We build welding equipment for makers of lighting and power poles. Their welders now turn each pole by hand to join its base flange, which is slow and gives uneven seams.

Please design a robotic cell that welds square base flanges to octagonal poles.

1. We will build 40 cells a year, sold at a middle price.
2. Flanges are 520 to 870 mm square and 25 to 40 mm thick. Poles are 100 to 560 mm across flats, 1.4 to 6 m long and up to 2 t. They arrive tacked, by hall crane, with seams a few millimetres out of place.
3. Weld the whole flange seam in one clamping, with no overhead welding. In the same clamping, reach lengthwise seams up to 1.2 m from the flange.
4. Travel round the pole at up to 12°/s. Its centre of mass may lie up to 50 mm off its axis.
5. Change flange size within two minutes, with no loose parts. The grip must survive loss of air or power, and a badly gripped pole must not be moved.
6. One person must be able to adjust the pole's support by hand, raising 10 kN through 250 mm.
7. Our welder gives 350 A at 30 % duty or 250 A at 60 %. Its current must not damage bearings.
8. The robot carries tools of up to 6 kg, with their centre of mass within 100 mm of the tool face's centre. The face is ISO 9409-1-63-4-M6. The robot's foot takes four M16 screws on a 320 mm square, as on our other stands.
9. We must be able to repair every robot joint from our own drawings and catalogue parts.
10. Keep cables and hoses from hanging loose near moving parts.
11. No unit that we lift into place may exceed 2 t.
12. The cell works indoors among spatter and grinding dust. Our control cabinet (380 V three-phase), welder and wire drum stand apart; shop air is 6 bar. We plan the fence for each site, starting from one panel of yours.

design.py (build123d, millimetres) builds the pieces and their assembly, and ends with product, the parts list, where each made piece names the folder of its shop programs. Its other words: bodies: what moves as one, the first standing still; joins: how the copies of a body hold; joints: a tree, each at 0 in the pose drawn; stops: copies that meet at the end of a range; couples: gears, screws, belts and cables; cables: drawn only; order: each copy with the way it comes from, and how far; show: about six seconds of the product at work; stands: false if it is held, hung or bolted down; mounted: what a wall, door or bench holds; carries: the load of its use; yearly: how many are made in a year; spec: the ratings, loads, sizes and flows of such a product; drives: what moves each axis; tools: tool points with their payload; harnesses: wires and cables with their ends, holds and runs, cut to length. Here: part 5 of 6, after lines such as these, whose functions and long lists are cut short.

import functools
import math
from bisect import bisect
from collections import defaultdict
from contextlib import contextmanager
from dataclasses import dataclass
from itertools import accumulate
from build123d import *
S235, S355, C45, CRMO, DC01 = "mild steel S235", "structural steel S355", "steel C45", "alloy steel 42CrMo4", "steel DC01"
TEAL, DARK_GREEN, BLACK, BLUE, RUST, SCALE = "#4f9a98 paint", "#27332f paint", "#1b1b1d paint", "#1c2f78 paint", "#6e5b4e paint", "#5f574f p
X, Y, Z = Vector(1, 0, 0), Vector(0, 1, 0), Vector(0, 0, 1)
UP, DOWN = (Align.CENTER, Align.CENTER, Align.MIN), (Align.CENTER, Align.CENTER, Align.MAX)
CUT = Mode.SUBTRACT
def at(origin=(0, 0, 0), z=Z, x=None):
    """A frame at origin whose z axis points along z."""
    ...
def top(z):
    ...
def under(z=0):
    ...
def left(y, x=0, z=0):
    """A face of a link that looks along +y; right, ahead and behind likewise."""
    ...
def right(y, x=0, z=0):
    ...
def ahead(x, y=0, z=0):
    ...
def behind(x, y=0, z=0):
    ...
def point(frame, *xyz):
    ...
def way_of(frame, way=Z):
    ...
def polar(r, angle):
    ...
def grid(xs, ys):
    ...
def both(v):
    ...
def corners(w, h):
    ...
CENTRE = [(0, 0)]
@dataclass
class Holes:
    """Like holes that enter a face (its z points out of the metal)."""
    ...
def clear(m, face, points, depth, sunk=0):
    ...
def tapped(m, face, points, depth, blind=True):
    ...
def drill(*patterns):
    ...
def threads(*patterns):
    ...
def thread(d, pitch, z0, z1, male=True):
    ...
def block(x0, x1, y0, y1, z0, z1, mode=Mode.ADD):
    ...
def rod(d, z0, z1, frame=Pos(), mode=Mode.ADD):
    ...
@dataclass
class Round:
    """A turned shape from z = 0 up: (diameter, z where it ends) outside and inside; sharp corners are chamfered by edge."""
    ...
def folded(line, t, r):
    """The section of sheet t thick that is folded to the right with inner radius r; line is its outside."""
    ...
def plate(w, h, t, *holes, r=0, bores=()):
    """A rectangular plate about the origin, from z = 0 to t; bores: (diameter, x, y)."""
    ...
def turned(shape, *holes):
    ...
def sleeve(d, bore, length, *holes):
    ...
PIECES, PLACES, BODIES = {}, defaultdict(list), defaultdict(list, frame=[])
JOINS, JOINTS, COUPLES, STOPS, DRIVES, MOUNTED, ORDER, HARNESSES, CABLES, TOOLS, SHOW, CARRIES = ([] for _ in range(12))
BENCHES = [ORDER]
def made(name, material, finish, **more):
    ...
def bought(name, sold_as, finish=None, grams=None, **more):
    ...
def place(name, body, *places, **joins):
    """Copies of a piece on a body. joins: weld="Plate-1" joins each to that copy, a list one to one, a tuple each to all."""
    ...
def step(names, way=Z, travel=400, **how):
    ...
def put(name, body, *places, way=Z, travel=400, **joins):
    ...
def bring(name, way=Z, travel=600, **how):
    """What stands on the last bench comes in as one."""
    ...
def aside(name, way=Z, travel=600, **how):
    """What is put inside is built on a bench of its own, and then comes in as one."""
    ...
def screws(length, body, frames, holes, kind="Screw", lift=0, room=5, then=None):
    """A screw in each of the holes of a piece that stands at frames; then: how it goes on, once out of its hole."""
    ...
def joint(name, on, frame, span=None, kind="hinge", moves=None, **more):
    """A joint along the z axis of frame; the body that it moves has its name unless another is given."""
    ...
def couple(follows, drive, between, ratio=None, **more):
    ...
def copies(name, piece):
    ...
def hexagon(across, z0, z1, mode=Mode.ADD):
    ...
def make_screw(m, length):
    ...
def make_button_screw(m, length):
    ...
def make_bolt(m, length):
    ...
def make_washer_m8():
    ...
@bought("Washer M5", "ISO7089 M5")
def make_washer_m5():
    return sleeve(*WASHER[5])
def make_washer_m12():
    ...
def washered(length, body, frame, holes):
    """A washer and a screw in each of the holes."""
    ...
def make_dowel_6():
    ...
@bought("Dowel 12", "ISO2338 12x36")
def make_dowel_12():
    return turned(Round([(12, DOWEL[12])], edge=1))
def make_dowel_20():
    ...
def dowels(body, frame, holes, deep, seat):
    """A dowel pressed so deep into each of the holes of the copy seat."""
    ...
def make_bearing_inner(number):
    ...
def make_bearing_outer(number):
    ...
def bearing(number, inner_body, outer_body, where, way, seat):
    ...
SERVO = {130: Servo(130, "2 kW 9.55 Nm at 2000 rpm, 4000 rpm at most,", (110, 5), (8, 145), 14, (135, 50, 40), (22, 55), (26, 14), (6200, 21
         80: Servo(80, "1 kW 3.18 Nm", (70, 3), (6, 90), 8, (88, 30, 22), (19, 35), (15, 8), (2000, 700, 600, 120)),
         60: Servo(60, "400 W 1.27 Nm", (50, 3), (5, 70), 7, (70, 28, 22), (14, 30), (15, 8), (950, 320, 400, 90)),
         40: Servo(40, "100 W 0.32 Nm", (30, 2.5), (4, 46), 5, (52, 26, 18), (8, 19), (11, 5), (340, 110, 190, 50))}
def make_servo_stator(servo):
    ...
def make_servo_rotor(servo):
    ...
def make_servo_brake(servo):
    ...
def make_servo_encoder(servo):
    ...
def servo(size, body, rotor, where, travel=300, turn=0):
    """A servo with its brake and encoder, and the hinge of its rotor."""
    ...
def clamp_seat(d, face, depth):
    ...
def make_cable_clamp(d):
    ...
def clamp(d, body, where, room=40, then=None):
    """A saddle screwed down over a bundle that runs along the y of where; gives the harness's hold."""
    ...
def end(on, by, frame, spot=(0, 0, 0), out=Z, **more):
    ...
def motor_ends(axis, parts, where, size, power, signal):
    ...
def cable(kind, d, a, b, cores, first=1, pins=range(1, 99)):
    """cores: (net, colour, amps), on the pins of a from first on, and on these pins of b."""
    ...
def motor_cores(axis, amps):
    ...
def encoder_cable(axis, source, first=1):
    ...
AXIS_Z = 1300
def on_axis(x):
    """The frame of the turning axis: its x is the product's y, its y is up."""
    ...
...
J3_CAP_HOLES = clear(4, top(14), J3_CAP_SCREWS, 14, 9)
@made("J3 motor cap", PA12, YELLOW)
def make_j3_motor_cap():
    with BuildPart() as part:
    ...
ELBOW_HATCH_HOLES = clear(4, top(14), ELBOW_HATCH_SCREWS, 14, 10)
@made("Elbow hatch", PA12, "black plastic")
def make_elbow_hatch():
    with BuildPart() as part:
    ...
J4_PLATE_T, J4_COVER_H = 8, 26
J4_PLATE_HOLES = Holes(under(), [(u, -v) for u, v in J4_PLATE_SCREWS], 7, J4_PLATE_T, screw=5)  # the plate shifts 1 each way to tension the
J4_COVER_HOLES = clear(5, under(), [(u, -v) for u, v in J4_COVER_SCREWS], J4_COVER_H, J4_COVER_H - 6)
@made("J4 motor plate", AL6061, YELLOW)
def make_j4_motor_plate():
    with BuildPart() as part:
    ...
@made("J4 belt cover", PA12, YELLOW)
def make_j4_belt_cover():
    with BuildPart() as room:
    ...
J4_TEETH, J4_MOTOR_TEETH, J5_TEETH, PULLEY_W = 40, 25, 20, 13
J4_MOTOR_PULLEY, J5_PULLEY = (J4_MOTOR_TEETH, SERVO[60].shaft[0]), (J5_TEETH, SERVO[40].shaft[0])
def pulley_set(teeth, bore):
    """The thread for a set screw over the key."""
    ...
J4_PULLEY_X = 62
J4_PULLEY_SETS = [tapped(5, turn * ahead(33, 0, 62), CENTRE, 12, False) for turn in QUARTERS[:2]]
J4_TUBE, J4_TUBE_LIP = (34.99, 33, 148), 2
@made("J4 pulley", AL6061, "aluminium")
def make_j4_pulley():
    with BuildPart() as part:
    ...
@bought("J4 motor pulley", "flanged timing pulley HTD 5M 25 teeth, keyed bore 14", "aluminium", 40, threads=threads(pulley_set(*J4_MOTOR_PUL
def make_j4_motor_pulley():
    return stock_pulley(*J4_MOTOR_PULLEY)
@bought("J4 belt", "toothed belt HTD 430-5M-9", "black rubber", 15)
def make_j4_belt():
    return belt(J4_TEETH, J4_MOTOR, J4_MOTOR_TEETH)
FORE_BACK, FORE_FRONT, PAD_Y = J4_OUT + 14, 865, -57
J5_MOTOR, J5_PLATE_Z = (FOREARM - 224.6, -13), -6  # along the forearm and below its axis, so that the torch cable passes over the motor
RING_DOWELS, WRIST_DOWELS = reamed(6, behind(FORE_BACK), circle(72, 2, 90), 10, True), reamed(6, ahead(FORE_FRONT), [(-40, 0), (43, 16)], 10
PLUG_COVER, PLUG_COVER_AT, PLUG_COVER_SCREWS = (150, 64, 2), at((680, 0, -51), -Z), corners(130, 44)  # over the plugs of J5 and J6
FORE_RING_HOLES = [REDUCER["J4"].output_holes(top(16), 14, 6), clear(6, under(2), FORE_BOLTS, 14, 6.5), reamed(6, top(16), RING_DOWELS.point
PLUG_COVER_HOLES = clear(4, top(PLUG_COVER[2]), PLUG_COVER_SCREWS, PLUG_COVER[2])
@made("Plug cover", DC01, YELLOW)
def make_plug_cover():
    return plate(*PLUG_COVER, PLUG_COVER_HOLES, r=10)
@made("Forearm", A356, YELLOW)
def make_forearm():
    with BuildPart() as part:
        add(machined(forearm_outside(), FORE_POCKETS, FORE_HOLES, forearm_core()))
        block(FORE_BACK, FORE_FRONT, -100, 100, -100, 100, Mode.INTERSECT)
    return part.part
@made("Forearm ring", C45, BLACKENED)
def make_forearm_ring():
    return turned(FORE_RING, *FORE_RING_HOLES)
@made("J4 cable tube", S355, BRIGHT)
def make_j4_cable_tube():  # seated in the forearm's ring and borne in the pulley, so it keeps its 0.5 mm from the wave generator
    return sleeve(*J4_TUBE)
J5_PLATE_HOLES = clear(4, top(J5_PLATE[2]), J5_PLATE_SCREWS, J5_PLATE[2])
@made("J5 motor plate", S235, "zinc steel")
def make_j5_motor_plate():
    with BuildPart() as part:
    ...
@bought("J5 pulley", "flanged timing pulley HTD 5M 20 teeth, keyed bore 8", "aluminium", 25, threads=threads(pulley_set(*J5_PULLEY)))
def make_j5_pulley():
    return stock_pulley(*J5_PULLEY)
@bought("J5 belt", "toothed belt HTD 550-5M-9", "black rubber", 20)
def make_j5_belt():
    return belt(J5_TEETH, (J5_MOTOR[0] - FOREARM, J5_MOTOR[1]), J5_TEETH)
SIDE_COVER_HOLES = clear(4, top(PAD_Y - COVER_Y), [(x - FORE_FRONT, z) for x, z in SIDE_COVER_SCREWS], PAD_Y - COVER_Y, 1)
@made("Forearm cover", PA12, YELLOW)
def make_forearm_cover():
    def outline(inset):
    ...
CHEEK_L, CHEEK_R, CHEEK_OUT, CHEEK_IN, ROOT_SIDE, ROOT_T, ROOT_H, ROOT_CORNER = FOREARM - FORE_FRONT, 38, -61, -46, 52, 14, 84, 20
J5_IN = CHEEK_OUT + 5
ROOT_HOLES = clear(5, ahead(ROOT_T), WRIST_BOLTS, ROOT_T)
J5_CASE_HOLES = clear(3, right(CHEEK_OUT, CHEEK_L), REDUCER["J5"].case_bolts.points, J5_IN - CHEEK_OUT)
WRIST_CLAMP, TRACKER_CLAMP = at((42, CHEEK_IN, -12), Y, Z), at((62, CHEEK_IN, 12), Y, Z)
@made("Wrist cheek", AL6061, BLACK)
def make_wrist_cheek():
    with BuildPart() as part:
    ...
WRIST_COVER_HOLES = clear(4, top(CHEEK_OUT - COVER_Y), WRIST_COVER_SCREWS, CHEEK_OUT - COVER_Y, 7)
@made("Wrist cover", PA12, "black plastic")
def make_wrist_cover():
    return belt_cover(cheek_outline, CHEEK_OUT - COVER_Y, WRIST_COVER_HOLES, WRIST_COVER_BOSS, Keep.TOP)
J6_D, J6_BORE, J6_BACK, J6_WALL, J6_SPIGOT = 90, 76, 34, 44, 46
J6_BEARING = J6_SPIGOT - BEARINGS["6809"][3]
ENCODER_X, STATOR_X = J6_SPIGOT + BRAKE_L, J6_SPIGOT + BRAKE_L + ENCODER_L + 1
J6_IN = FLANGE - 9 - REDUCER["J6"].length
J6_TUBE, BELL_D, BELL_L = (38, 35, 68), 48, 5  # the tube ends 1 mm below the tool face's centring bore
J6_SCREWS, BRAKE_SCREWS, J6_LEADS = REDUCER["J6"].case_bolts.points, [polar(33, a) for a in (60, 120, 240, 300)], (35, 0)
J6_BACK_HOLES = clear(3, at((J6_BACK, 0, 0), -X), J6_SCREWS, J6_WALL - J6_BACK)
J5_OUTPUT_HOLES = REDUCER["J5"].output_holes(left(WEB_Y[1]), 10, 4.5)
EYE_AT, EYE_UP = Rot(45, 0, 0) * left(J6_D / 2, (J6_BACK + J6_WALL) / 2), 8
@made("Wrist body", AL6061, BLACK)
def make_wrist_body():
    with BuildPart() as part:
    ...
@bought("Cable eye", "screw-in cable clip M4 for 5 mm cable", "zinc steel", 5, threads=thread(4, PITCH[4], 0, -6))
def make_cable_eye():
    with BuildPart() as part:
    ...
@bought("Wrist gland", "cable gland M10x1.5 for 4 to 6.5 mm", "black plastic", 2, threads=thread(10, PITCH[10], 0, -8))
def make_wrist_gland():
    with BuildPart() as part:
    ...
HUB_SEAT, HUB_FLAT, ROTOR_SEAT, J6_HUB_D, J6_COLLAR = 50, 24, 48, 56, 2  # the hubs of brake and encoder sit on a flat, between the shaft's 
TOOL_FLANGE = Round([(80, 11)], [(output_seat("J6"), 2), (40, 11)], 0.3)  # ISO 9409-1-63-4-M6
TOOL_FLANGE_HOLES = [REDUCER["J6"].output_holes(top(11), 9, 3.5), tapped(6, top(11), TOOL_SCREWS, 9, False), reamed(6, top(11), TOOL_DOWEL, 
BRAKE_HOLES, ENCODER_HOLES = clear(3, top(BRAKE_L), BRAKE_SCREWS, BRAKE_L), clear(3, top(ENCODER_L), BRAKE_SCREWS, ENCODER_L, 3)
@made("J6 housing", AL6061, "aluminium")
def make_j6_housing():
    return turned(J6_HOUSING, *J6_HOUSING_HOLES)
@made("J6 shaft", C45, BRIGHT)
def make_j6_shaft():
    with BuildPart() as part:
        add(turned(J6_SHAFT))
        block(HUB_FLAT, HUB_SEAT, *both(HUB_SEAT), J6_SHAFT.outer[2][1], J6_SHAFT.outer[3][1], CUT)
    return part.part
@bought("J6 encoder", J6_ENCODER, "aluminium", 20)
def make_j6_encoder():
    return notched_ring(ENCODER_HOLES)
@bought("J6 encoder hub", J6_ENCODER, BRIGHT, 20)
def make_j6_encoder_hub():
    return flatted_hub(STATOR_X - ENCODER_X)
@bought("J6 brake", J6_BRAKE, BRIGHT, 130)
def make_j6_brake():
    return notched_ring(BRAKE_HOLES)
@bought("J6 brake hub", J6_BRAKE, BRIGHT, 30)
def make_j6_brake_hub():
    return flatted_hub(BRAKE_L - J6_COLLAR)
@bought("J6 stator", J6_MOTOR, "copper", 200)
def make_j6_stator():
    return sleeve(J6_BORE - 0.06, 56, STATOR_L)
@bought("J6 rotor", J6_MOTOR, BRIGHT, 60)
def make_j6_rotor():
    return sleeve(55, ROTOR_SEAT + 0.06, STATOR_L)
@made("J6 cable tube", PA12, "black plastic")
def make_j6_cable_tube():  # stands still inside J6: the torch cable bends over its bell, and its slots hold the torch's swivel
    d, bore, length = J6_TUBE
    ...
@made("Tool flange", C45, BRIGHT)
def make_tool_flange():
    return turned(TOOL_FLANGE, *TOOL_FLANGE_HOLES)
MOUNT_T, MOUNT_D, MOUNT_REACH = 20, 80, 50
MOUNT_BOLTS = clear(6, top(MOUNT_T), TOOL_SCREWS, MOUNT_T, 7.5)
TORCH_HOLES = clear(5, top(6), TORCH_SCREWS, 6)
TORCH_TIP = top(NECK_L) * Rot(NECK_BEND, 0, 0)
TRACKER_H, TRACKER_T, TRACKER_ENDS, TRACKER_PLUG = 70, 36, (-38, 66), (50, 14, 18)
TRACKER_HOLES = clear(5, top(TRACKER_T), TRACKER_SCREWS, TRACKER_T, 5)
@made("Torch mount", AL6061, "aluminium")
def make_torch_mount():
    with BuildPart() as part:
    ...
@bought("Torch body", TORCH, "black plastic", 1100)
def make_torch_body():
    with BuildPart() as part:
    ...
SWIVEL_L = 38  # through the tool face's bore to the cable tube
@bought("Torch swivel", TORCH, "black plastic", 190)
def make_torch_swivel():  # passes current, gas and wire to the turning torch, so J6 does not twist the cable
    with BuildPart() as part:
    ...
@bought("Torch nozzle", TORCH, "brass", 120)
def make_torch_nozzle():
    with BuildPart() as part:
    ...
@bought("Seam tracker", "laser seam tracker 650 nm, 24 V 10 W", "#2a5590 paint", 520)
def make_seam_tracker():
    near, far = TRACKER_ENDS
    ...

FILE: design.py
@bought("Tracker shield", PIECES["Seam tracker"]["bought"], "aluminium", 60)
def make_tracker_shield():
    with BuildPart() as part:
        block(*TRACKER_ENDS, 0, 6, 0, TRACKER_T)
        block(44, TRACKER_ENDS[1], 6, 16, 0, TRACKER_T)
        for x in (-14, 28):
            rod(18, 0, 6, left(0, x, TRACKER_T / 2), CUT)
    return part.part


FEEDER, FEEDER_AT, SHELF_T = (240, 106, 146), (-112, -35), 6
FEEDER_SCREWS = grid((-90, 0), both(35))
FEEDER_TAPS = tapped(6, under(), FEEDER_SCREWS, 14)
SHELF_HOLES = clear(6, top(SHELF_T), SHELF_SCREWS, SHELF_T)
FEEDER_HOLES = clear(6, Pos(*FEEDER_AT) * under(), FEEDER_SCREWS, SHELF_T)
SHELF_CLAMP = at((-125, 150, 0), -Z)
FEEDER_SHELF_HOLES = [SHELF_HOLES, FEEDER_HOLES, clamp_seat(LOOP_D, SHELF_CLAMP, SHELF_T)]


@made("Feeder shelf", S235, BLACK)
def make_feeder_shelf():
    with BuildPart() as part:
        with BuildSketch() as shape:
            Polygon((42, -34), (42, 34), (-80, 34), (-91, 166), (-159, 166), (-170, 34), (-236, 20), (-236, -84), (-90, -84), align=None)
            fillet(shape.vertices(), 8)
            with Locations((-150, -30)):
                Circle(30, mode=CUT)
        extrude(amount=SHELF_T)
        drill(*FEEDER_SHELF_HOLES)
    return part.part


@bought("Wire feeder", "four-roll robot wire feeder 24 V 80 W with gas valve", "#262626 plastic", 5200, threads=threads(FEEDER_TAPS))
def make_wire_feeder():
    length, width, height = FEEDER
    with BuildPart() as part:
        with Locations(top(8)):
            Box(*FEEDER, align=UP)
        fillet(part.edges(), 9)
        for x, y in FEEDER_SCREWS:
            rod(16, 0, 9, Pos(x, y))
        mill(Pocket(right(2 - width / 2, 0, 8 + height / 2), 2, length - 36, height - 36))
        for z in (-24, 0, 24):
            drafted_pad(right(2 - width / 2, 0, 8 + height / 2 + z), 150, 8, 2, 3)
        drafted_pad(ahead(length / 2, -22, 105), 36, 44, 4, 4)
        drill(FEEDER_TAPS)
    return part.part


# ---------------------------------------------------------------- the arm goes together from the base out
def fit(name, body, where, way=Z, travel=200, **joins):
    """Puts a piece from a side of its own frame."""
    return put(name, body, where, way=way_of(where, way), travel=travel, **joins)[0]


def fit_pulley(name, body, where, size):
    fit(name, body, where)
    screws(6, body, where, pulley_set(*size), "Set screw", 6 - pulley_set(*size).depth, 10)


J1_MOTOR_AT, J2_MOTOR_AT = TURRET * at((0, J1_MOTOR_Y, J1_MOTOR_Z), -Z, -X), TURRET * at((J2_OUT, J2_MOTOR_Y, J2_UP), -Y, Z)
J3_MOTOR_AT, J4_MOTOR_AT = ELBOW * at((0, J3_MOTOR_Y, 0), -Y, -X), ELBOW * at((J4_BACK, J4_MOTOR[0], J4_UP + J4_MOTOR[1]), -X, Z)
J5_MOTOR_AT = FORE * at((J5_MOTOR[0], PAD_Y, J5_MOTOR[1]), -Y, -X)
BENCHES.append([])
put("Turret", "turret", TURRET)
screws(30, "turret", TURRET, STOP_TAP)
with aside("J1 gearing", -Z):
    step(reducer("J1", TURRET * J1_REDUCER, "turret", "frame", "J1 wheel", POSE["J1"]))
    wheel_at = TURRET * top(J1_TOP + 2) * QUARTERS[1]
    fit("J1 wheel", "J1 wheel", wheel_at)
    screws(16, "J1 wheel", wheel_at, J1_WHEEL_HOLES)
screws(45, "turret", TURRET * J1_REDUCER, REDUCER["J1"].case_bolts)
with aside("base", -Z):
    put("Arm base", "frame", BASE)
    fit("J1 tube seal", "frame", BASE * top(J1_SEAT - 1 - TUBE_SEAL[1]), press="Arm base-1")
    fit("Stop post", "frame", BASE * Pos(-STOP_R, 0, DRUM_H))
    screws(60, "frame", BASE * Pos(-STOP_R, 0, DRUM_H), clear(16, top(STOP_POST.inner[0][1]), CENTRE, STOP_POST.inner[0][1]), room=20)
screws(35, "frame", BASE, J1_OUTPUT_BOLTS)
fit("J1 cable tube", "turret", TURRET * top(J1_TUBE_Z), glue="Turret-1")
fit("Tube grommet", "turret", TURRET * top(J1_TUBE_Z - 5), -Z, press="J1 cable tube-1")
fit("Tube boot", "turret", TURRET * top(J1_MOTOR_Z), press="J1 cable tube-1")
with aside("J1 motor"):
    motor = servo(130, "turret", "J1 rotor", J1_MOTOR_AT, turn=180 / J1_PINION.teeth)
    pinion_at = J1_MOTOR_AT * Rot(0, 0, 180 / J1_PINION.teeth) * under(J1_MOTOR_Z - J1_TOP - 2)
    fit("J1 pinion", "J1 rotor", pinion_at, -Z)
    screws(8, "J1 rotor", pinion_at, J1_PINION_SET, "Set screw", -1)
screws(30, "turret", J1_MOTOR_AT, SERVO[130].holes)
screws(10, "turret", TURRET, GREASE_PORTS, "Set screw", -2)
axis("J1", "frame", "turret", BASE * top(J1_SEAT + 30), "J1 wheel", motor, 890, 2200, 160)  # J1 and J2 give their rated torque up to 100 degrees a second; 160 take 3200 rpm
joint("J1 wheel", "turret", wheel_at)
couple("J1 rotor", "J1 wheel", ["J1 pinion-1", "J1 wheel-1"], J1_WHEEL.teeth / J1_PINION.teeth)

where = TURRET * right(J2_IN, J2_OUT, J2_UP) * QUARTERS[1]
step(reducer("J2", where, "turret", "upper arm", "J2 rotor", -90 - POSE["J2"]), way_of(where), 150)
screws(45, "turret", where, REDUCER["J2"].case_bolts)
motor = servo(130, "turret", "J2 rotor", J2_MOTOR_AT)
screws(30, "turret", J2_MOTOR_AT, SERVO[130].holes)
screws(10, "turret", TURRET, J2_GREASE_IN, "Set screw")
fit("Upper arm", "upper arm", UPPER, -Y, 40)
screws(30, "upper arm", UPPER, HUB_BOLTS["J2"])
axis("J2", "turret", "upper arm", UPPER * left(-65), "J2 rotor", motor, 920, 2300, 160)

with aside("elbow", way_of(ELBOW, Y), 100):
    put("Elbow housing", "elbow", ELBOW)
    where = ELBOW * right(J3_IN) * QUARTERS[2]
    step(reducer("J3", where, "elbow", "upper arm", "J3 rotor", POSE["J3"]), way_of(where))
    screws(35, "elbow", where, REDUCER["J3"].case_bolts)
    motor = servo(80, "elbow", "J3 rotor", J3_MOTOR_AT)
    screws(20, "elbow", J3_MOTOR_AT, SERVO[80].holes)
    screws(10, "elbow", ELBOW, J3_GREASE_IN, "Set screw")
    screws(8, "elbow", ELBOW, FRONT_PLUG, "Set screw")
    axis("J3", "upper arm", "elbow", ELBOW * left(-70), "J3 rotor", motor, 340, 850, 160)
    where, pulley_at = ELBOW * ahead(J4_IN, 0, J4_UP), ELBOW * ahead(J4_PULLEY_X, 0, J4_UP)
    with aside("J4 gearing", way_of(where, -Z)):
        step(reducer("J4", where, "elbow", "forearm", "J4 pulley", POSE["J4"]))
        with aside("J4 pulley", way_of(where, -Z), 200):
            pulley, = put("J4 pulley", "J4 pulley", pulley_at)
            bearing("6807", "forearm", "J4 pulley", pulley_at, way_of(where, -Z), pulley)
        for hole in J4_PULLEY_SETS:
            screws(10, "J4 pulley", pulley_at, hole, "Set screw")
    screws(25, "elbow", where, REDUCER["J4"].case_bolts)
    plate_at = ELBOW * ahead(J4_BACK - J4_PLATE_T, 0, J4_UP)
    fit("J4 motor plate", "elbow", plate_at, -Z)
    washered(20, "elbow", plate_at, J4_PLATE_HOLES)
    motor = servo(60, "elbow", "J4 rotor", J4_MOTOR_AT)
    screws(14, "elbow", J4_MOTOR_AT, SERVO[60].holes)
    fit_pulley("J4 motor pulley", "J4 rotor", J4_MOTOR_AT * top(J4_BACK - J4_PULLEY_X - PULLEY_W), J4_MOTOR_PULLEY)
    step(place("J4 belt", "elbow", pulley_at * top(2)), in_place="wound")  # an endless belt, slipped on with its pulley
    fit("J4 belt cover", "elbow", plate_at * top(-J4_COVER_H), -Z)
    screws(25, "elbow", plate_at * top(-J4_COVER_H), J4_COVER_HOLES)
    axis("J4", "elbow", "forearm", where * top(30), "J4 pulley", motor, 70, 200, 300)
    joint("J4 pulley", "elbow", where)
    couple("J4 rotor", "J4 pulley", ["J4 motor pulley-1", "J4 pulley-1"], belt="J4 belt-1")
screws(30, "upper arm", UPPER, HUB_BOLTS["J3"])
screws(10, "upper arm", UPPER, GREASE_OUTLETS, "Set screw")
for j, (z, _, _) in HUBS.items():
    fit(f"{j} hub cap", "upper arm", UPPER * right(ARM_OUTER, 0, z), travel=40)
    screws(8, "upper arm", UPPER * right(ARM_OUTER, 0, z), CAP_HOLES[j], "Button screw")

ring_at = FORE * ahead(J4_OUT - 2)
with aside("forearm", way_of(ring_at), 200):
    put("Forearm", "forearm", FORE)
    for holes in (RING_DOWELS, WRIST_DOWELS):
        dowels("forearm", FORE, holes, 8, "Forearm-1")
    fit("Forearm ring", "forearm", ring_at, -Z)
    screws(20, "forearm", ring_at, FORE_RING_HOLES[1])
    fit("J4 cable tube", "forearm", FORE * ahead(FORE_BACK - J4_TUBE_LIP - J4_TUBE[2]), -Z, glue="Forearm ring-1")
screws(16, "forearm", ring_at, FORE_RING_HOLES[0], then=Vector)
ROOT = FORE * Pos(FORE_FRONT, 0, 0)
fit("Wrist cheek", "forearm", ROOT, X)
screws(25, "forearm", ROOT, ROOT_HOLES)
where = ROOT * left(J5_IN, CHEEK_L)
step(reducer("J5", where, "forearm", "wrist", "J5 pulley", POSE["J5"]), way_of(where))
screws(10, "forearm", ROOT, J5_CASE_HOLES)
plate_at = FORE * right(PAD_Y, J5_MOTOR[0], J5_PLATE_Z)
with aside("J5 motor", way_of(plate_at), 150):
    put("J5 motor plate", "forearm", plate_at)
    motor = servo(40, "forearm", "J5 rotor", J5_MOTOR_AT)
    screws(10, "forearm", J5_MOTOR_AT, SERVO[40].holes)
    fit_pulley("J5 pulley", "J5 rotor", J5_MOTOR_AT * top(7.5), J5_PULLEY)
screws(12, "forearm", plate_at, J5_PLATE_HOLES)
pulley_at = FORE * right(PAD_Y - 7.5, FOREARM)
fit_pulley("J5 pulley", "J5 pulley", pulley_at, J5_PULLEY)
step(place("J5 belt", "forearm", pulley_at * top(2)), in_place="wound")  # an endless belt, slipped on with its pulley
axis("J5", "forearm", "wrist", where * top(12), "J5 pulley", motor, 15, 29, 300)
joint("J5 pulley", "forearm", where)
couple("J5 rotor", "J5 pulley", ["J5 pulley-1", "J5 pulley-2"], belt="J5 belt-1")

with aside("wrist", way_of(WRIST, Y), 100):
    put("Wrist body", "wrist", WRIST)
    fit("Cable eye", "wrist", WRIST * EYE_AT)
    fit("Wrist gland", "wrist", WRIST * behind(J6_BACK, *J6_LEADS))
    inner, _ = bearing("6809", "J6 rotor", "wrist", WRIST * ahead(J6_BEARING), way_of(WRIST, X), "Wrist body-1")
    fit("J6 shaft", "J6 rotor", WRIST * ahead(J6_BEARING), press=inner)
    for name, x, hub in (("J6 brake", J6_SPIGOT, J6_COLLAR), ("J6 encoder", ENCODER_X, 0)):
        step(place(name, "wrist", WRIST * ahead(x)) + place(f"{name} hub", "J6 rotor", WRIST * ahead(x + hub)), way_of(WRIST, X), 60)
    screws(20, "wrist", WRIST * ahead(ENCODER_X), ENCODER_HOLES)
    fit("J6 rotor", "J6 rotor", WRIST * ahead(STATOR_X), glue="J6 shaft-1")
    with aside("J6 stator", way_of(WRIST, X), 100):
        put("J6 housing", "wrist", WRIST * ahead(J6_WALL))
        fit("J6 stator", "wrist", WRIST * ahead(STATOR_X), -Z, glue="J6 housing-1")
    screws(20, "wrist", WRIST, J6_BACK_HOLES)
    where = WRIST * ahead(J6_IN)
    step(reducer("J6", where, "wrist", "hand", "J6 rotor", POSE["J6"]), way_of(where))
    JOINS.append(["J6 reducer input-1", "J6 shaft-1", "press"])
    screws(20, "wrist", where, REDUCER["J6"].case_bolts)
    flange_at = HAND * ahead(FLANGE - TOOL_FLANGE.length)
    fit("Tool flange", "hand", flange_at)
    screws(10, "hand", flange_at, TOOL_FLANGE_HOLES[0])
    fit("J6 cable tube", "wrist", WRIST * ahead(J6_BACK - BELL_L), -Z, glue="Wrist body-1")
screws(12, "wrist", WRIST, J5_OUTPUT_HOLES)
axis("J6", "wrist", "hand", where * top(10), "J6 rotor", ["J6 stator-1", "J6 rotor-1"], 7, 23, 500)
joint("J6 rotor", "wrist", WRIST * ahead(J6_WALL))

MOUNT, SWIVEL_AT = HAND * ahead(FLANGE), WRIST * ahead(FLANGE + MOUNT_T)
TORCH_AT, TRACKER_AT = MOUNT * top(MOUNT_T), MOUNT * behind(-MOUNT_REACH, 0, MOUNT_T / 2)
dowels("hand", flange_at, TOOL_FLANGE_HOLES[2], 8, "Tool flange-1")
fit("Torch mount", "hand", MOUNT)
screws(20, "hand", MOUNT, MOUNT_BOLTS)
step(place("Torch body", "hand", TORCH_AT) + place("Torch nozzle", "hand", TORCH_AT * TORCH_TIP) + place("Torch swivel", "wrist", SWIVEL_AT), way_of(MOUNT), 60)
screws(16, "hand", TORCH_AT, TORCH_HOLES, then=lambda x, y: 2 * Vector(x, y))
step(place("Seam tracker", "hand", TRACKER_AT) + place("Tracker shield", "hand", TRACKER_AT * Pos(0, TRACKER_H)), way_of(TRACKER_AT), 60)
screws(40, "hand", TRACKER_AT, TRACKER_HOLES)
TOOLS.append({"on": "Tool flange-1", "at": point(MOUNT, 0, 0, 0), "payload_kg": 6})

SHELF = ELBOW * top(SHELF_Z)
fit("Feeder shelf", "elbow", SHELF)
screws(16, "elbow", SHELF, SHELF_HOLES)
fit("Wire feeder", "elbow", SHELF * Pos(*FEEDER_AT, SHELF_T))
screws(16, "elbow", SHELF, FEEDER_HOLES)
mast_foot = TURRET * Pos(J2_OUT, MAST_Y, MAST_Z)
MAST_AT = mast_foot * top(MAST_FOOT_T) * Rot(0, -MAST_LEAN, 0)
LUG_FACE = mast_foot * behind(*CLAMP_LUG_AT, MAST_FOOT_T + CLAMP_LUG[1] / 2)
with aside("mast", travel=90):
    put("Mast foot", "turret", mast_foot)
    put("Mast", "turret", MAST_AT, weld="Mast foot-1")
    put("Clamp lug", "turret", LUG_FACE * top(-CLAMP_LUG[2]), weld="Mast foot-1")
screws(16, "turret", mast_foot, MAST_HOLES, then=lambda x, y: X * 250)
fit("J3 motor cap", "elbow", ELBOW * left(J3_CAP_Y))
screws(12, "elbow", ELBOW * left(J3_CAP_Y), J3_CAP_HOLES)
bring("arm", path=[[0, 0, 30], [0, 2500, 0]])
screws(40, "frame", BASE, BASE_BOLTS, then=lambda x, y: X * x)

# ---------------------------------------------------------------- connector panel and encoder board in the column's foot
PANEL_AT, BAY = COLUMN_ON * WINDOWS[0], COLUMN_ON * Pos(-COLUMN.w / 2, 0, PANEL_UP)  # the bay's x points into the column
TRAY, TRAY_TOP = (200, 150, 4), -44
MOTOR_SOCKET_AT, ROUND_SOCKETS = (-23, 25), {"signal": (70, 22), "feeder": (25, -22), "gas": (-12, -22), "cell": (62, -22)}
WELD_SOCKET_AT, WELD_SHELL, WELD_KEY = (-58, -21), (42, 30, 20), (18, 4)  # flange, neck and bore of the insulating shells; reach and width of their key
BOARD, BOARD_AT, BOARD_SCREWS, BOARD_SPACER = (124, 80, 1.6), Pos(134, -30, TRAY_TOP + 5), corners(114, 70), 5
ENCODER_PLUGS = dict(zip(POSE, grid((-46, -28, -10), (22, 10))))
PANEL_HOLES, BOARD_HOLES = clear(5, top(PANEL[2]), PANEL_SCREWS, PANEL[2]), Holes(top(BOARD[2]), BOARD_SCREWS, 3.2, BOARD[2], screw=3)
MOTOR_SOCKET_HOLES = clear(4, top(4), corners(130, 32), 4)  # housing size 24B
PANEL_TAPS = tapped(4, Pos(*MOTOR_SOCKET_AT, PANEL[2]), MOTOR_SOCKET_HOLES.points, PANEL[2], False)
TRAY_AT = Pos(TRAY[0] / 2, 0, TRAY_TOP - TRAY[2])
TRAY_TAPS = tapped(3, TRAY_AT.inverse() * BOARD_AT * top(-BOARD_SPACER), BOARD_SCREWS, TRAY[2], False)
TRAY_EARTH = tapped(4, top(TRAY[2]), [(-15, 62)], TRAY[2], False)
SOCKET_BACK, CELL_BACK = -22, -55
SOCKET_THREAD = thread(20, 1.5, 0, SOCKET_BACK)


def keyed_neck(play):
    with BuildSketch() as shape:
        Circle(WELD_SHELL[1] / 2 + play)
        Rectangle(WELD_KEY[0] + play, WELD_KEY[1] + 2 * play, align=(Align.MAX, Align.CENTER))
    return shape.sketch


@made("Connector panel", S235, BLACK)
def make_connector_panel():
    with BuildPart() as part:
        add(plate(*PANEL, PANEL_HOLES, PANEL_TAPS, r=6, bores=[(20.4, x, y) for x, y in ROUND_SOCKETS.values()]))
        mill(Pocket(Pos(*MOTOR_SOCKET_AT), PANEL[2], 113, 36, 2))
        extrude(Pos(*WELD_SOCKET_AT) * keyed_neck(0.2), PANEL[2], mode=CUT)
    return part.part


@made("Panel tray", S235, BLACK)
def make_panel_tray():
    return plate(*TRAY, TRAY_TAPS, TRAY_EARTH)


@made("Encoder board", "FR4", "green plastic")
def make_encoder_board():
    return plate(*BOARD, BOARD_HOLES)


@bought("Board spacer", "brass spacer 3.2 x 6 x 5", "brass", material="brass")
def make_board_spacer():  # earths the encoder cables' screens to the tray
    return sleeve(6, 3.2, BOARD_SPACER)


@bought("Motor socket", "heavy-duty modular panel socket 24B: 6 poles 690 V 40 A for J1 and J2, 20 poles 500 V 16 A for the other motors and earths, 12 poles 10 A for the brakes", "aluminium", 330)
def make_motor_socket():
    with BuildPart() as part:
        add(plate(140, 43, 4, MOTOR_SOCKET_HOLES, r=4))
        block(-60, 60, -21, 21, 4, 28)
        block(-55, 55, -17, 17, SOCKET_BACK, 0)
        block(-55, 55, -17, 17, 14, 28, CUT)
    return part.part


def round_socket(d, length, bore):
    with BuildPart() as part:
        rod(20, SOCKET_BACK, 0)
        hexagon(27, 0, 5)
        rod(d, 5, length)
        rod(bore, 8, length, mode=CUT)
    return part.part


@bought("Signal socket", "M23 panel socket, 17 poles, M20x1.5", "chrome", 60, threads=SOCKET_THREAD)
def make_signal_socket():
    return round_socket(23, 22, 19)


@bought("Feeder socket", "M17 panel socket, 12 poles 5 A, M20x1.5", "chrome", 40, threads=SOCKET_THREAD)
def make_feeder_socket():  # the encoders' M23 plug does not fit it
    return round_socket(17, 20, 14)


WELD_SOCKET, WELD_BACK, SHELL_BACK = "insulated welding cable panel socket 70-95, 500 A", -40, -44


@bought("Weld socket", WELD_SOCKET, "brass", 130, threads=thread(20, 1.5, -PANEL[2], WELD_BACK))
def make_weld_socket():
    with BuildPart() as part:
        rod(WELD_SHELL[2], WELD_BACK, 18)
        rod(26, 6, 18)
        rod(13, -4, 18, mode=CUT)
    return part.part


@bought("Weld socket shell", WELD_SOCKET, "black plastic", 20)
def make_weld_socket_shell():  # 5 mm of insulation lie between the contact and the panel; the key takes the plug's twist
    with BuildPart() as part:
        rod(WELD_SHELL[0], 0, 22)
        extrude(keyed_neck(0), -PANEL[2])
        rod(WELD_SHELL[2], -PANEL[2], 6, mode=CUT)
        rod(26, 6, 22, mode=CUT)
    return part.part


@bought("Weld socket nut", "insulating shroud nut M20x1.5 of a welding cable panel socket", "black plastic", 25, threads=thread(20, 1.5, 0, 14, False))
def make_weld_socket_nut():
    length = -SHELL_BACK - PANEL[2]
    return turned(Round([(WELD_SHELL[0], length)], [(WELD_SHELL[2], 14), (36, length)], 0))


@bought("Gas socket", "bulkhead push-in fitting for 6 mm hose, M20x1.5", "brass", 70, threads=SOCKET_THREAD)
def make_gas_socket():
    with BuildPart() as part:
        add(round_socket(14, 18, 6))
        rod(4, SOCKET_BACK, 8, mode=CUT)
    return part.part


@bought("Cell holder", "panel holder M20x1.5 with screw cap and a 3.6 V 2.4 Ah AA lithium cell", "black plastic", 35, threads=thread(20, 1.5, 0, CELL_BACK))
def make_cell_holder():
    with BuildPart() as part:
        rod(20, CELL_BACK, 0)
        rod(27, 0, 8)
        block(-10, 10, -1, 1, 5, 8, CUT)
    return part.part


@bought("Socket nut", "lock nut M20x1.5", "chrome", 6, threads=thread(20, 1.5, 0, 4, False))
def make_socket_nut():
    with BuildPart() as part:
        hexagon(24, 0, 4)
        rod(20, 0, 4, mode=CUT)
    return part.part


socket_at = {name: PANEL_AT * Pos(x, y, PANEL[2]) for name, (x, y) in {**ROUND_SOCKETS, "motor": MOTOR_SOCKET_AT, "weld": WELD_SOCKET_AT}.items()}
with aside("panel", -X, 450):
    put("Connector panel", "frame", PANEL_AT)
    fit("Panel tray", "frame", BAY * TRAY_AT, X, weld="Connector panel-1")
    put("Board spacer", "frame", *[BAY * TRAY_AT * hole for hole in TRAY_TAPS.places()])
    put("Encoder board", "frame", BAY * BOARD_AT)
    screws(10, "frame", BAY * BOARD_AT, BOARD_HOLES)
    sockets = {name: fit(piece, "frame", socket_at[name]) for name, piece in zip(socket_at, ("Signal socket", "Feeder socket", "Gas socket", "Cell holder", "Motor socket"))}
    sockets["weld"], _ = step(place("Weld socket", "frame", socket_at["weld"]) + place("Weld socket shell", "frame", socket_at["weld"]), -X, 70)
    put("Weld socket nut", "frame", socket_at["weld"] * under(-PANEL[2]), way=X, travel=70)
    earth_screw(4, 6, BAY * TRAY_AT * TRAY_EARTH.places()[0])
    screws(10, "frame", socket_at["motor"], MOTOR_SOCKET_HOLES)
    put("Socket nut", "frame", *[socket_at[name] * under(-PANEL[2]) for name in ROUND_SOCKETS], way=X, travel=70)
screws(14, "frame", PANEL_AT, PANEL_HOLES)  # the leads under the bridge's clamp are long enough for panel, tray and board to draw right out with all plugs on

# ---------------------------------------------------------------- the arm's harness: up the column, through J1, in loops round J2 and J3, through J4
MOTOR_CABLES = {"J1": (1.5, 9, 10), "J2": (1.5, 9, 10), "J3": (0.75, 4.5, 8.1), "J4": (0.5, 2.5, 7.2), "J5": (0.25, 1, 6.1), "J6": (0.25, 1, 6.1)}  # mm2, amps, diameter over the PUR jacket
BOARD_NETS = ["+5V_IN", "GND", *[f"{j}_{line}" for j in POSE for line in "AB"], "+5V_IN", "GND", "SCREEN"]
FEEDER_ON = SHELF * Pos(*FEEDER_AT, SHELF_T)
# The harness is made and tested with its plugs on. Its ends go onto panel and board on the bench, and it is drawn up the column and through J1 as the panel slides in.
ON_BENCH = {"after": "Socket nut-1"}
socket_end = lambda name, by, back=SOCKET_BACK, **more: end(sockets[name], by, socket_at[name], (0, 0, back), -Z, **ON_BENCH, **more)
WRIST_PLUGS = {"J6 power": ("Micro-Fit 2x3", (690, -24, -22)), "J6 encoder": ("Micro-Fit 2x4", (690, -6, -30))}  # the wrist parts from the arm here
sleeved = lambda *via: {"via": list(via), "cover": "braid"}
sheathed = lambda *via: {"via": list(via), "cover": "sleeve"}  # a closed sleeve of silicone-coated glass, against spatter
PACK_OFF, LEADS_OFF = -6, 9  # the torch's hose pack and the braid with the wrist's cables pass the J4 tube side by side, and fill 47 % of it
HARNESSES.append({
    "name": "Encoder link", "after": "Socket nut-1",
    "ends": {"socket": socket_end("signal", "solder", pitch=1), "board": {"board": "Encoder board-1", "ref": "J7"}},
    "runs": [["socket", 115, "board"]],
    "cables": [cable("16x0.14 screened twisted-pair cable with drain wire", 7, "socket", "board", [(net, "white", 0.3) for net in BOARD_NETS])]})
HARNESSES.append({
    "name": "Cell lead", "after": "Socket nut-1",
    "ends": {"holder": end(sockets["cell"], "solder", socket_at["cell"], (0, 0, CELL_BACK), -Z, pitch=6), "board": {"board": "Encoder board-1", "ref": "BT1"}},
    "runs": [{"via": ["holder", 45, "board"], "cover": "twisted"}], "wires": [["CELL", "holder.1", "board.1", "AWG26 red", 0.01], ["GND", "holder.2", "board.2", "AWG26 black", 0.01]]})
HARNESSES.append({
    "name": "Arm earth", "after": "Socket nut-1",
    "ends": {"socket": end(sockets["motor"], "screw", socket_at["motor"], (0, -12, SOCKET_BACK), -Z),
             "stud": end("Screw M4x6-1", "ring M4", BAY * TRAY_AT * TRAY_EARTH.places()[0], out=-X, row=[0, 0, 1])},
    "runs": [["socket", 105, "stud"]], "wires": [["PE", "socket.1", "stud.1", "2.5 mm2 green-yellow"]]})
HARNESSES.append({
    "name": "Arm", "after": "@panel",
    "ends": {"motors": socket_end("motor", "solder", pitch=1.7, row=[0, 1, 0]), "aux": socket_end("feeder", "solder", pitch=1.5), "weld": socket_end("weld", "screw", WELD_BACK, pitch=11), "gas": socket_end("gas", "fitting"),
             **{f"{j} board": {"board": "Encoder board-1", "ref": j, "keyed": "by label", **ON_BENCH} for j in POSE},
             **{name: {**plug, "keyed": "by label", "pitch": 0.5} for j, where, size, *plugs in (
                 ("J1", J1_MOTOR_AT, 130, "M23 6", "M23 9"), ("J2", J2_MOTOR_AT, 130, "M23 6", "M23 9"), ("J3", J3_MOTOR_AT, 80, "M12 power 6", "M12 8"),
                 ("J4", J4_MOTOR_AT, 60, "M12 power 6", "M12 8"), ("J5", J5_MOTOR_AT, 40, "Micro-Fit 2x3", "JST GH 7")) for name, plug in motor_ends(j, MOTORS[j], where, size, *plugs).items()},
             **{name: end(None, plug, FORE, spot, -X, body="forearm", mates=f"Wrist.{name} plug", keyed="by label") for name, (plug, spot) in WRIST_PLUGS.items()},
             "feeder power": end("Wire feeder-1", "screw", FEEDER_ON, (-FEEDER[0] / 2, -25, 50), -X), "feeder gas": end("Wire feeder-1", "fitting", FEEDER_ON, (-FEEDER[0] / 2, 0, 35), -X),
             "feeder motor": end("Wire feeder-1", "M12 4", FEEDER_ON, (-FEEDER[0] / 2, -25, 100), -X),
             "tracker": end("Seam tracker-1", "M8 6", TRACKER_AT, TRACKER_PLUG, -Y, fitted_in_place=True)},
    "holds": {"base": clamp(TRUNK_D, "frame", BRIDGE_FACE, 200), "turret": clamp(TRUNK_D, "turret", LUG_FACE), "arm": clamp(LOOP_D, "upper arm", UPPER * ARM_CLAMP_FACE),
              "shelf": clamp(LOOP_D, "elbow", SHELF * SHELF_CLAMP), "fork": {"at": point(FORE, 615, -10, -26), "along": way_of(FORE, X)}, "cheek": clamp(5, "forearm", ROOT * TRACKER_CLAMP),
              "wrist": {"by": "Cable eye-1", "at": point(WRIST * EYE_AT, 0, 0, EYE_UP), "along": way_of(WRIST, X)}},
    "runs": [{"via": ["motors", 460, point(BAY, 190, 100, 10), point(BAY, 235, 30, 95), "base"], "cover": "ties"}, ["weld", 470, point(BAY, 230, 60, -15), point(BAY, 240, 0, 80), "base"],
             *[[name, 470, point(BAY, 130, y, 15), point(BAY, 250, 1.75 * y, 70), "base"] for name, y in (("aux", -40), ("gas", 30))],
             *[[f"{j} board", 390, point(BAY, 115 + 12 * k, -115, 75), "base"] for k, j in enumerate(POSE)],
             ["base", 1200, *[point(BASE, 0, 0, z) for z in (-200, 160, 330)], "turret"],  # 917 mm of it lie on the axis: 180 degrees a metre at the ends of J1's range
             ["turret", 570, point(TURRET, -50, -35, 690), point(TURRET, -230, 70, 530), "J1 power"], ["turret", 500, point(TURRET, -45, -35, 660), point(TURRET, -180, 70, 540), "J1 encoder"],
             ["turret", 450, point(TURRET, 90, 0, 710), point(TURRET, 180, 150, 650), "J2 power"], ["turret", 490, point(TURRET, 80, 10, 720), point(TURRET, 175, 195, 640), "J2 encoder"],
             sheathed("turret", 1000, "arm"), sheathed("arm", 1075, point(UPPER, -330, 0, 620), "shelf"),
             *[sheathed("shelf", length, point(ELBOW, -210, 230, 85), point(ELBOW, x, 30, z), name) for name, length, x, z in (("feeder power", 625, -380, 130), ("feeder gas", 530, -330, 110), ("feeder motor", 630, -400, 170))],
             ["shelf", 365, point(ELBOW, -170, 215, 50), point(ELBOW, -220, 130, 10), "J3 power"], ["shelf", 280, point(ELBOW, -150, 200, 45), point(ELBOW, -180, 140, 5), "J3 encoder"],
             ["shelf", 530, point(ELBOW, -80, 230, 130), point(ELBOW, 110, 140, 280), "J4 power"], ["shelf", 585, point(ELBOW, -80, 240, 130), point(ELBOW, 120, 145, 290), "J4 encoder"],
             sleeved("shelf", 968, point(ELBOW, -110, 215, 125), point(ELBOW, -10, 70, J4_UP), *[point(FORE, x, LEADS_OFF, 0) for x in (55, 240)], "fork"),
             ["fork", 340, point(FORE, 776, -25, 20), point(ROOT, 7, -20, 12), "cheek"],
             *[["fork", length, name] for name, length in (("J5 power", 140), ("J5 encoder", 150), ("J6 power", 71), ("J6 encoder", 70))],
             ["cheek", 290, point(WRIST, 90, 65, -40), "wrist"], ["wrist", 560, point(WRIST, -90, -20, 15), point(WRIST, 20, -100, 0), "tracker"]],
    "wires": [["WELD", f"weld.{pin}", f"feeder power.{pin}", "35 mm2 silicone black", 97] for pin in (1, 2)],  # fine-stranded, for torsion
    "cables": [*[cable(f"6x{mm2} screened torsion robot cable, PTFE cores, 600 V", d, "motors", f"{j} power", motor_cores(j, amps), 1 + 6 * n) for n, (j, (mm2, amps, d)) in enumerate(MOTOR_CABLES.items())],
               *[encoder_cable(j, f"{j} board") for j in POSE], {"kind": "black PU hose 6x4", "d": 6, "from": "gas", "to": "feeder gas"},
               cable("4x0.5 robot cable", 6, "aux", "feeder motor", [("FEED+", "brown", 3.3), ("FEED-", "white", 3.3), ("0V", "blue", 0.3), ("GAS", "black", 0.3)]),
               cable("6x0.14 green screened robot cable", 5, "aux", "tracker", [(net, colour, 0.4) for net, colour in zip(("+24V", "0V", "TX+", "TX-", "RX+", "RX-"), ("brown", "blue", "yellow", "orange", "white", "green"))], 5)]})
j6_lead = lambda piece, x, z: end(piece, "solder", WRIST, (x, J6_LEADS[0] - 1, z), -X, pitch=0.5, after=piece)  # on the bench; the leads go through the gland before their plugs are crimped on
HARNESSES.append({
    "name": "Wrist", "after": "@panel",
    "ends": {**{f"{name} plug": end(None, plug, FORE, spot, X, body="forearm", mates=f"Arm.{name}", fitted_in_place=True) for name, (plug, spot) in WRIST_PLUGS.items()},
             "J6 power": j6_lead("J6 stator-1", STATOR_X, 2), "J6 encoder": j6_lead("J6 encoder-1", ENCODER_X + 2, -2)},
    "holds": {"cheek": clamp(6, "forearm", ROOT * WRIST_CLAMP), "gland": {"by": "Wrist gland-1", "at": point(WRIST, J6_BACK + 7, *J6_LEADS), "along": way_of(WRIST, X)}},
    "runs": [*[sleeved(f"{name} plug", 235, point(FORE, 776, y, -38), point(ROOT, 7, -20, -12), "cheek") for name, y in zip(WRIST_PLUGS, (-14, -6))],
             sheathed("cheek", 240, point(WRIST, -25, 34, -20), "gland"), ["gland", 19.5, "J6 power"], ["gland", 15.3, "J6 encoder"]],
    "wires": [[net, f"J6 power plug.{pin}", f"J6 power.{pin}", f"{MOTOR_CABLES['J6'][0]} mm2 PTFE 600 V {colour}", amps] for pin, (net, colour, amps) in enumerate(motor_cores("J6", MOTOR_CABLES["J6"][1]), 1)],
    "cables": [encoder_cable("J6", "J6 encoder plug")]})

# The torch's hose pack is ten separate fine-stranded leads, 60 mm2 in all, which warm by about 30 K at either duty; a silicone hose for the gas alone,
# good for 180 C; and a PTFE guide hose that holds the welding wire's steel liner of 2 x 4.5.
# They slide on each other in their braid, and so take the bend at J5, which one coaxial cable would not.
HARNESSES.append({
    "name": "Torch pack", "after": "@panel",
    "ends": {"feeder": end("Wire feeder-1", "screw", ELBOW, (FEEDER_AT[0] + FEEDER[0] / 2, PACK_OFF, J4_UP), X, pitch=1), "torch": end("Torch swivel-1", "lead", SWIVEL_AT, (0, 0, -SWIVEL_L), -Z, pitch=1)},
    "runs": [sleeved("feeder", 1110, *[point(FORE, x, PACK_OFF - 1, 0) for x in (60, 240)], point(FORE, 776, 4, 20), point(ROOT, 7, 2, 18), point(ROOT, 85, 0, 45), point(WRIST, 40, 0, 6), "torch")],
    "wires": [["WELD", f"feeder.{pin}", f"torch.{pin}", "6 mm2 PTFE black", 19.4] for pin in range(1, 11)],
    "cables": [{"kind": kind, "d": 6, "from": "feeder", "to": "torch"} for kind in ("black silicone gas hose 6x4", "white PTFE guide hose 6x5 with steel liner")]})

for name, body, where, length, holes in (("Elbow hatch", "elbow", ELBOW * HATCH_AT, 12, ELBOW_HATCH_HOLES), ("Plug cover", "forearm", FORE * PLUG_COVER_AT, 10, PLUG_COVER_HOLES),
                                         ("Forearm cover", "forearm", ROOT * right(PAD_Y), 30, SIDE_COVER_HOLES),
                                         ("Wrist cover", "forearm", ROOT * right(CHEEK_OUT), 20, WRIST_COVER_HOLES),
                                         *[("Hand cover", "frame", face, 14, HAND_COVER_HOLES) for face in (COLUMN_ON * WINDOWS[1], BASE * behind(NOSE_X, 0, NOSE_Z))]):
    fit(name, body, where, travel=100)
    screws(length, body, where, holes)

# ================================================================ WORKPIECE
POLE_L, POLE_T, POLE_BEND = 1380, 6, 8
POLE_CORNERS = [Vector(polar(POLE_AF / 2 / math.cos(math.pi / 8), 157.5 - 45 * k)) for k in range(5)]
SEAM_SETBACK = POLE_T * math.tan(math.pi / 8) + 0.05  # the halves meet at their inner edges and leave a vee for the seam
POLE_LINE = [POLE_CORNERS[0] + (POLE_CORNERS[1] - POLE_CORNERS[0]).normalized() * SEAM_SETBACK, *POLE_CORNERS[1:4],
             POLE_CORNERS[4] + (POLE_CORNERS[3] - POLE_CORNERS[4]).normalized() * SEAM_SETBACK]


@bought("Pole flange", "workpiece: base flange of a lighting pole", RUST, material=S235, prop=True)
def make_pole_flange():
    with BuildPart() as part:
        with BuildSketch():
            Rectangle(FLANGE_W, FLANGE_W)
            Circle(240, mode=CUT)
            with PolarLocations(468, 4, 45):
                SlotOverall(120, 45, rotation=90, mode=CUT)
        extrude(amount=FLANGE_T)
    return part.part


@bought("Pole shaft", "workpiece: octagonal pole stub with tacked seams", SCALE, material=S235, prop=True)
def make_pole_shaft():
    with BuildPart() as part:
        for half in QUARTERS[::2]:
            extrude(half * folded(POLE_LINE, POLE_T, POLE_BEND), POLE_L, Z)
            for z in range(30, POLE_L, 165):
                rod(14, z, z + 22, half * Pos(POLE_CORNERS[0] * 0.985))
    return part.part


LIFT_OUT = Vector(polar(1, 32)[0], 0, polar(1, 32)[1])  # between the opened jaws and over the cradle
with aside("workpiece", path=[[30, 0, 0], [0, 0, 150]]):
    put("Pole flange", "workpiece", on_axis(FLANGE_X))
    put("Pole shaft", "workpiece", on_axis(FLANGE_X + FLANGE_T), way=X, weld="Pole flange-1")
# The jaws hold the pole at 0 only; along this slide it hangs in the hall crane's sling
joint("workpiece", "chuck", at((FLANGE_X, 0, AXIS_Z), LIFT_OUT, Y), (0, 3000), "slide", comes_out=True, holds_by=["Top jaw-1", "Pole flange-1"], after={"scroll": SCROLL_RANGE[0]})
for setting in JOINTS:
    if setting["name"] in ("scroll", "cart 1", "cradle 1"):
        setting["after"] = {"workpiece": 3000}

# ================================================================ WELDING WIRE, in its conduit from the drum behind the headstock, over the mast to the feeder
CONDUIT = [("frame", Pos(), (-800, 1250, 8), X), ("frame", Pos(), (-380, 1250, 190), (0.3, 0, 1)), ("frame", Pos(), (-280, 1250, 760), (0.1, 0, 1)), ("turret", TURRET, (-330, 10, 880), (1, 0, 0.3)),
           ("turret", MAST_AT, (34, 0, MAST.length), -Z), ("turret", MAST_AT, (34, 0, 200), -Z), ("turret", TURRET, (J2_OUT, -20, 620), (-0.6, -1, 0)),
           ("upper arm", UPPER, (-50, -85, 300), (-0.3, 0, 1)), ("upper arm", UPPER, (-65, -85, 520), Z),
           ("elbow", FEEDER_ON, (-FEEDER[0] / 2 - 170, 35, -60), Z), ("elbow", FEEDER_ON, (-FEEDER[0] / 2, 35, 81), X)]
CABLES.append({"d": 14, "finish": "black rubber", "through": [[body, point(frame, *spot), way_of(frame, Vector(way).normalized())] for body, frame, spot, way in CONDUIT]})

taught = lambda *angles: {j: round(angle - POSE[j], 1) for j, angle in zip(POSE, angles)}
HOME, APPROACH = taught(*POSE.values()), taught(-36.4, -41.3, 55, -74.5, 77.2, 46.5)
AT_CORNER, AT_FLAT = taught(-42, -42.7, 58.1, -76, 71.6, 46.7), taught(-42.5, -42, 58.8, -76.6, 70.7, 48.2)  # J5 stays under 80 degrees while wire is fed
SHOW += [{"move": {"scroll": SCROLL_RANGE[0]}, "seconds": 0.8}, {"move": {"scroll": 0}, "seconds": 0.8}, {"move": APPROACH, "seconds": 2}, {"move": AT_CORNER, "seconds": 1},
         *[{"move": {**(AT_FLAT if k % 2 else AT_CORNER), "chuck": -22.5 * k}, "seconds": 0.4, "steady": True} for k in range(1, 17)],
         {"move": {**APPROACH, "chuck": -370}, "seconds": 1}, {"move": HOME, "seconds": 2}]

if __name__ == "__main__":
    assembly = Compound(children=[
        *copies("Side pad", make_side_pad()),  # Side pad
        *copies("Base rail", make_base_rail()),  # Base rail
        *copies("Base tie", make_base_tie()),  # Base tie
        *copies("Base plate", make_base_plate()),  # Base plate
        *copies("Front plate", make_front_plate()),  # Front plate
        *copies("Near side plate", make_near_side_plate()),  # Near side plate
        *copies("Far side plate", make_far_side_plate()),  # Far side plate
        *copies("Back plate", make_back_plate()),  # Back plate
        *copies("Gusset", make_gusset()),  # Gusset
        *copies("Ring seat", make_ring_seat()),  # Ring seat
        *copies("Union stay", make_union_stay()),  # Union stay
        *copies("Switch bracket", make_switch_bracket()),  # Switch bracket
        *copies("Screw M16x45", make_screw(16, 45)),  # Screw M16x45
        *copies("Floor anchor", make_floor_anchor()),  # Floor anchor
        *copies("Lock washer M6", make_lock_washer_m6()),  # Lock washer M6
        *copies("Screw M6x12", make_screw(6, 12)),  # Screw M6x12
        *copies("Gearbox case", make_gearbox_case()),  # Gearbox case
        *copies("Gearbox output", make_gearbox_output()),  # Gearbox output
        *copies("Gearbox input", make_gearbox_input()),  # Gearbox input
        *copies("Screw M12x35", make_screw(12, 35)),  # Screw M12x35
        *copies("Zero switch", make_proximity_switch()),  # Zero switch
        *copies("Zero switch nut", make_thin_nut()),  # Zero switch nut
        *copies("Scroll switch", make_proximity_switch()),  # Scroll switch
        *copies("Scroll switch nut", make_thin_nut()),  # Scroll switch nut
        *copies("Slewing inner ring", make_slewing_inner_ring()),  # Slewing inner ring
        *copies("Slewing gear ring", make_slewing_gear_ring()),  # Slewing gear ring
        *copies("Screw M8x16", make_screw(8, 16)),  # Screw M8x16
        *copies("Screw M16x80", make_screw(16, 80)),  # Screw M16x80
        *copies("Pinion", make_pinion()),  # Pinion
        *copies("End washer", make_end_washer()),  # End washer
        *copies("Screw M12x25", make_screw(12, 25)),  # Screw M12x25
        *copies("Pinion guard", make_pinion_guard()),  # Pinion guard
        *copies("Guard sleeve", make_guard_sleeve()),  # Guard sleeve
        *copies("Screw M6x20", make_screw(6, 20)),  # Screw M6x20
        *copies("Servo 130 stator", make_servo_stator(SERVO[130])),  # Servo 130 stator
        *copies("Servo 130 rotor", make_servo_rotor(SERVO[130])),  # Servo 130 rotor
        *copies("Servo 130 brake", make_servo_brake(SERVO[130])),  # Servo 130 brake
        *copies("Servo 130 encoder", make_servo_encoder(SERVO[130])),  # Servo 130 encoder
        *copies("Screw M8x30", make_screw(8, 30)),  # Screw M8x30
        *copies("Insulating bush", make_insulating_bush()),  # Insulating bush
        *copies("Brush holder", make_brush_holder()),  # Brush holder
        *copies("Holder sleeve", make_holder_sleeve()),  # Holder sleeve
        *copies("Brush cap", make_brush_cap()),  # Brush cap
        *copies("Earth lug", make_earth_lug()),  # Earth lug
        *copies("Brass stud", make_brass_stud()),  # Brass stud
        *copies("Washer M12", make_washer_m12()),  # Washer M12
        *copies("Brass nut", make_brass_nut()),  # Brass nut
        *copies("Bus bar", make_bus_bar()),  # Bus bar
        *copies("Spring washer", make_spring_washer()),  # Spring washer
        *copies("Brush spring", make_brush_spring()),  # Brush spring
        *copies("Brush", make_brush()),  # Brush
        *copies("Earth clamp", make_earth_clamp()),  # Earth clamp
        *copies("Guard band", make_guard_band()),  # Guard band
        *copies("Guard flange", make_guard_flange()),  # Guard flange
        *copies("Guard hood", make_guard_hood()),  # Guard hood
        *copies("Hood face", make_hood_face()),  # Hood face
        *copies("Lifting eye", make_lifting_eye()),  # Lifting eye
        *copies("Screw M6x16", make_screw(6, 16)),  # Screw M6x16
        *copies("Faceplate", make_faceplate()),  # Faceplate
        *copies("Grease nipple", make_grease_nipple()),  # Grease nipple
        *copies("Dowel 20", make_dowel_20()),  # Dowel 20
        *copies("Jaw bar", make_jaw_bar()),  # Jaw bar
        *copies("Screw M8x12", make_screw(8, 12)),  # Screw M8x12
        *copies("Top jaw", make_top_jaw()),  # Top jaw
        *copies("Lock washer M8", make_lock_washer_m8()),  # Lock washer M8
        *copies("Chuck hub", make_chuck_hub()),  # Chuck hub
        *copies("Scroll", make_scroll()),  # Scroll
        *copies("Dowel 6", make_dowel_6()),  # Dowel 6
        *copies("Scroll gear", make_scroll_gear()),  # Scroll gear
        *copies("Idler gear", make_idler_gear()),  # Idler gear
        *copies("Idler bush", make_idler_bush()),  # Idler bush
        *copies("Chuck back", make_chuck_back()),  # Chuck back
        *copies("Contact ring", make_contact_ring()),  # Contact ring
        *copies("Button screw M6x14", make_button_screw(6, 14)),  # Button screw M6x14
        *copies("Air motor case", make_air_motor_case()),  # Air motor case
        *copies("Air motor output", make_air_motor_output()),  # Air motor output
        *copies("Motor gear", make_motor_gear()),  # Motor gear
        *copies("Screw M8x25", make_screw(8, 25)),  # Screw M8x25
        *copies("Union rotor", make_union_rotor()),  # Union rotor
        *copies("Union housing", make_union_housing()),  # Union housing
        *copies("Screw M8x80", make_screw(8, 80)),  # Screw M8x80
        *copies("Screw M16x90", make_screw(16, 90)),  # Screw M16x90
        *copies("Box trough", make_box_trough()),  # Box trough
        *copies("Box side", make_box_side()),  # Box side
        *copies("Filter regulator", make_filter_regulator()),  # Filter regulator
        *copies("Solenoid valve", make_solenoid_valve()),  # Solenoid valve
        *copies("Valve coil", make_valve_coil()),  # Valve coil
        *copies("Pressure switch", make_pressure_switch()),  # Pressure switch
        *copies("Side grommet", make_side_grommet()),  # Side grommet
        *copies("Entry grommet", make_entry_grommet()),  # Entry grommet
        *copies("Switch grommet", make_switch_grommet()),  # Switch grommet
        *copies("Box grommet", make_box_grommet()),  # Box grommet
        *copies("Cable clamp 20", make_cable_clamp(20)),  # Cable clamp 20
        *copies("Screw M5x8", make_screw(5, 8)),  # Screw M5x8
        *copies("Cable clamp 14", make_cable_clamp(14)),  # Cable clamp 14
        *copies("Box lid", make_box_lid()),  # Box lid
        *copies("Selector switch", make_selector_switch()),  # Selector switch
        *copies("Stop button", make_stop_button()),  # Stop button
        *copies("Switch nut", make_switch_nut()),  # Switch nut
        *copies("Button screw M4x10", make_button_screw(4, 10)),  # Button screw M4x10
        *copies("Roof", make_roof()),  # Roof
        *copies("Service cover", make_service_cover()),  # Service cover
        *copies("Foot pad", make_foot_pad()),  # Foot pad
        *copies("Track beam", make_track_beam()),  # Track beam
        *copies("Track tie", make_track_tie()),  # Track tie
        *copies("Rail chair", make_rail_chair()),  # Rail chair
        *copies("End stop", make_end_stop()),  # End stop
        *copies("Rail", make_rail()),  # Rail
        *copies("Buffer", make_buffer()),  # Buffer
        *copies("Rail clip", make_rail_clip()),  # Rail clip
        *copies("Bolt M12x30", make_bolt(12, 30)),  # Bolt M12x30
        *copies("Deck sole", make_deck_sole()),  # Deck sole
        *copies("Deck side", make_deck_side()),  # Deck side
        *copies("Deck end", make_deck_end()),  # Deck end
        *copies("Deck", make_deck()),  # Deck
        *copies("Wheel pad", make_wheel_pad()),  # Wheel pad
        *copies("Wheel cheek", make_wheel_cheek()),  # Wheel cheek
        *copies("Lock arm", make_lock_arm()),  # Lock arm
        *copies("Lock screw", make_lock_screw()),  # Lock screw
        *copies("Wheel", make_wheel()),  # Wheel
        *copies("Bearing 6204 inner", make_bearing_inner("6204")),  # Bearing 6204 inner
        *copies("Bearing 6204 outer", make_bearing_outer("6204")),  # Bearing 6204 outer
        *copies("Shim", make_shim()),  # Shim
        *copies("Axle", make_axle()),  # Axle
        *copies("Axle cap", make_axle_cap()),  # Axle cap
        *copies("Wheel spacer", make_wheel_spacer()),  # Wheel spacer
        *copies("Washer M8", make_washer_m8()),  # Washer M8
        *copies("Saddle base", make_saddle_base()),  # Saddle base
        *copies("Saddle wall", make_saddle_wall()),  # Saddle wall
        *copies("Saddle end", make_saddle_end()),  # Saddle end
        *copies("Saddle top", make_saddle_top()),  # Saddle top
        *copies("Screw M12x40", make_screw(12, 40)),  # Screw M12x40
        *copies("Guide bush", make_guide_bush()),  # Guide bush
        *copies("Screw M8x20", make_screw(8, 20)),  # Screw M8x20
        *copies("Jack case", make_jack_case()),  # Jack case
        *copies("Jack worm", make_jack_worm()),  # Jack worm
        *copies("Jack worm wheel", make_jack_worm_wheel()),  # Jack worm wheel
        *copies("Jack spindle", make_jack_spindle()),  # Jack spindle
        *copies("Handwheel", make_handwheel()),  # Handwheel
        *copies("Cradle floor", make_cradle_floor()),  # Cradle floor
        *copies("Cradle side", make_cradle_side()),  # Cradle side
        *copies("Cradle tray", make_cradle_tray()),  # Cradle tray
        *copies("Cradle end", make_cradle_end()),  # Cradle end
        *copies("Collar", make_collar()),  # Collar
        *copies("Guide post", make_guide_post()),  # Guide post
        *copies("Sprocket", make_sprocket()),  # Sprocket
        *copies("Sprocket bush", make_sprocket_bush()),  # Sprocket bush
        *copies("Sprocket spacer", make_sprocket_spacer()),  # Sprocket spacer
        *copies("Return pin", make_return_pin()),  # Return pin
        *copies("Sprocket pin", make_sprocket_pin()),  # Sprocket pin
        *copies("Bolt M8x30", make_bolt(8, 30)),  # Bolt M8x30
        *copies("Sling chain", make_sling_chain()),  # Sling chain
        *copies("Step leg", make_step_leg()),  # Step leg
        *copies("Step rail", make_step_rail()),  # Step rail
        *copies("Step brace", make_step_brace()),  # Step brace
        *copies("Step rung", make_step_rung()),  # Step rung
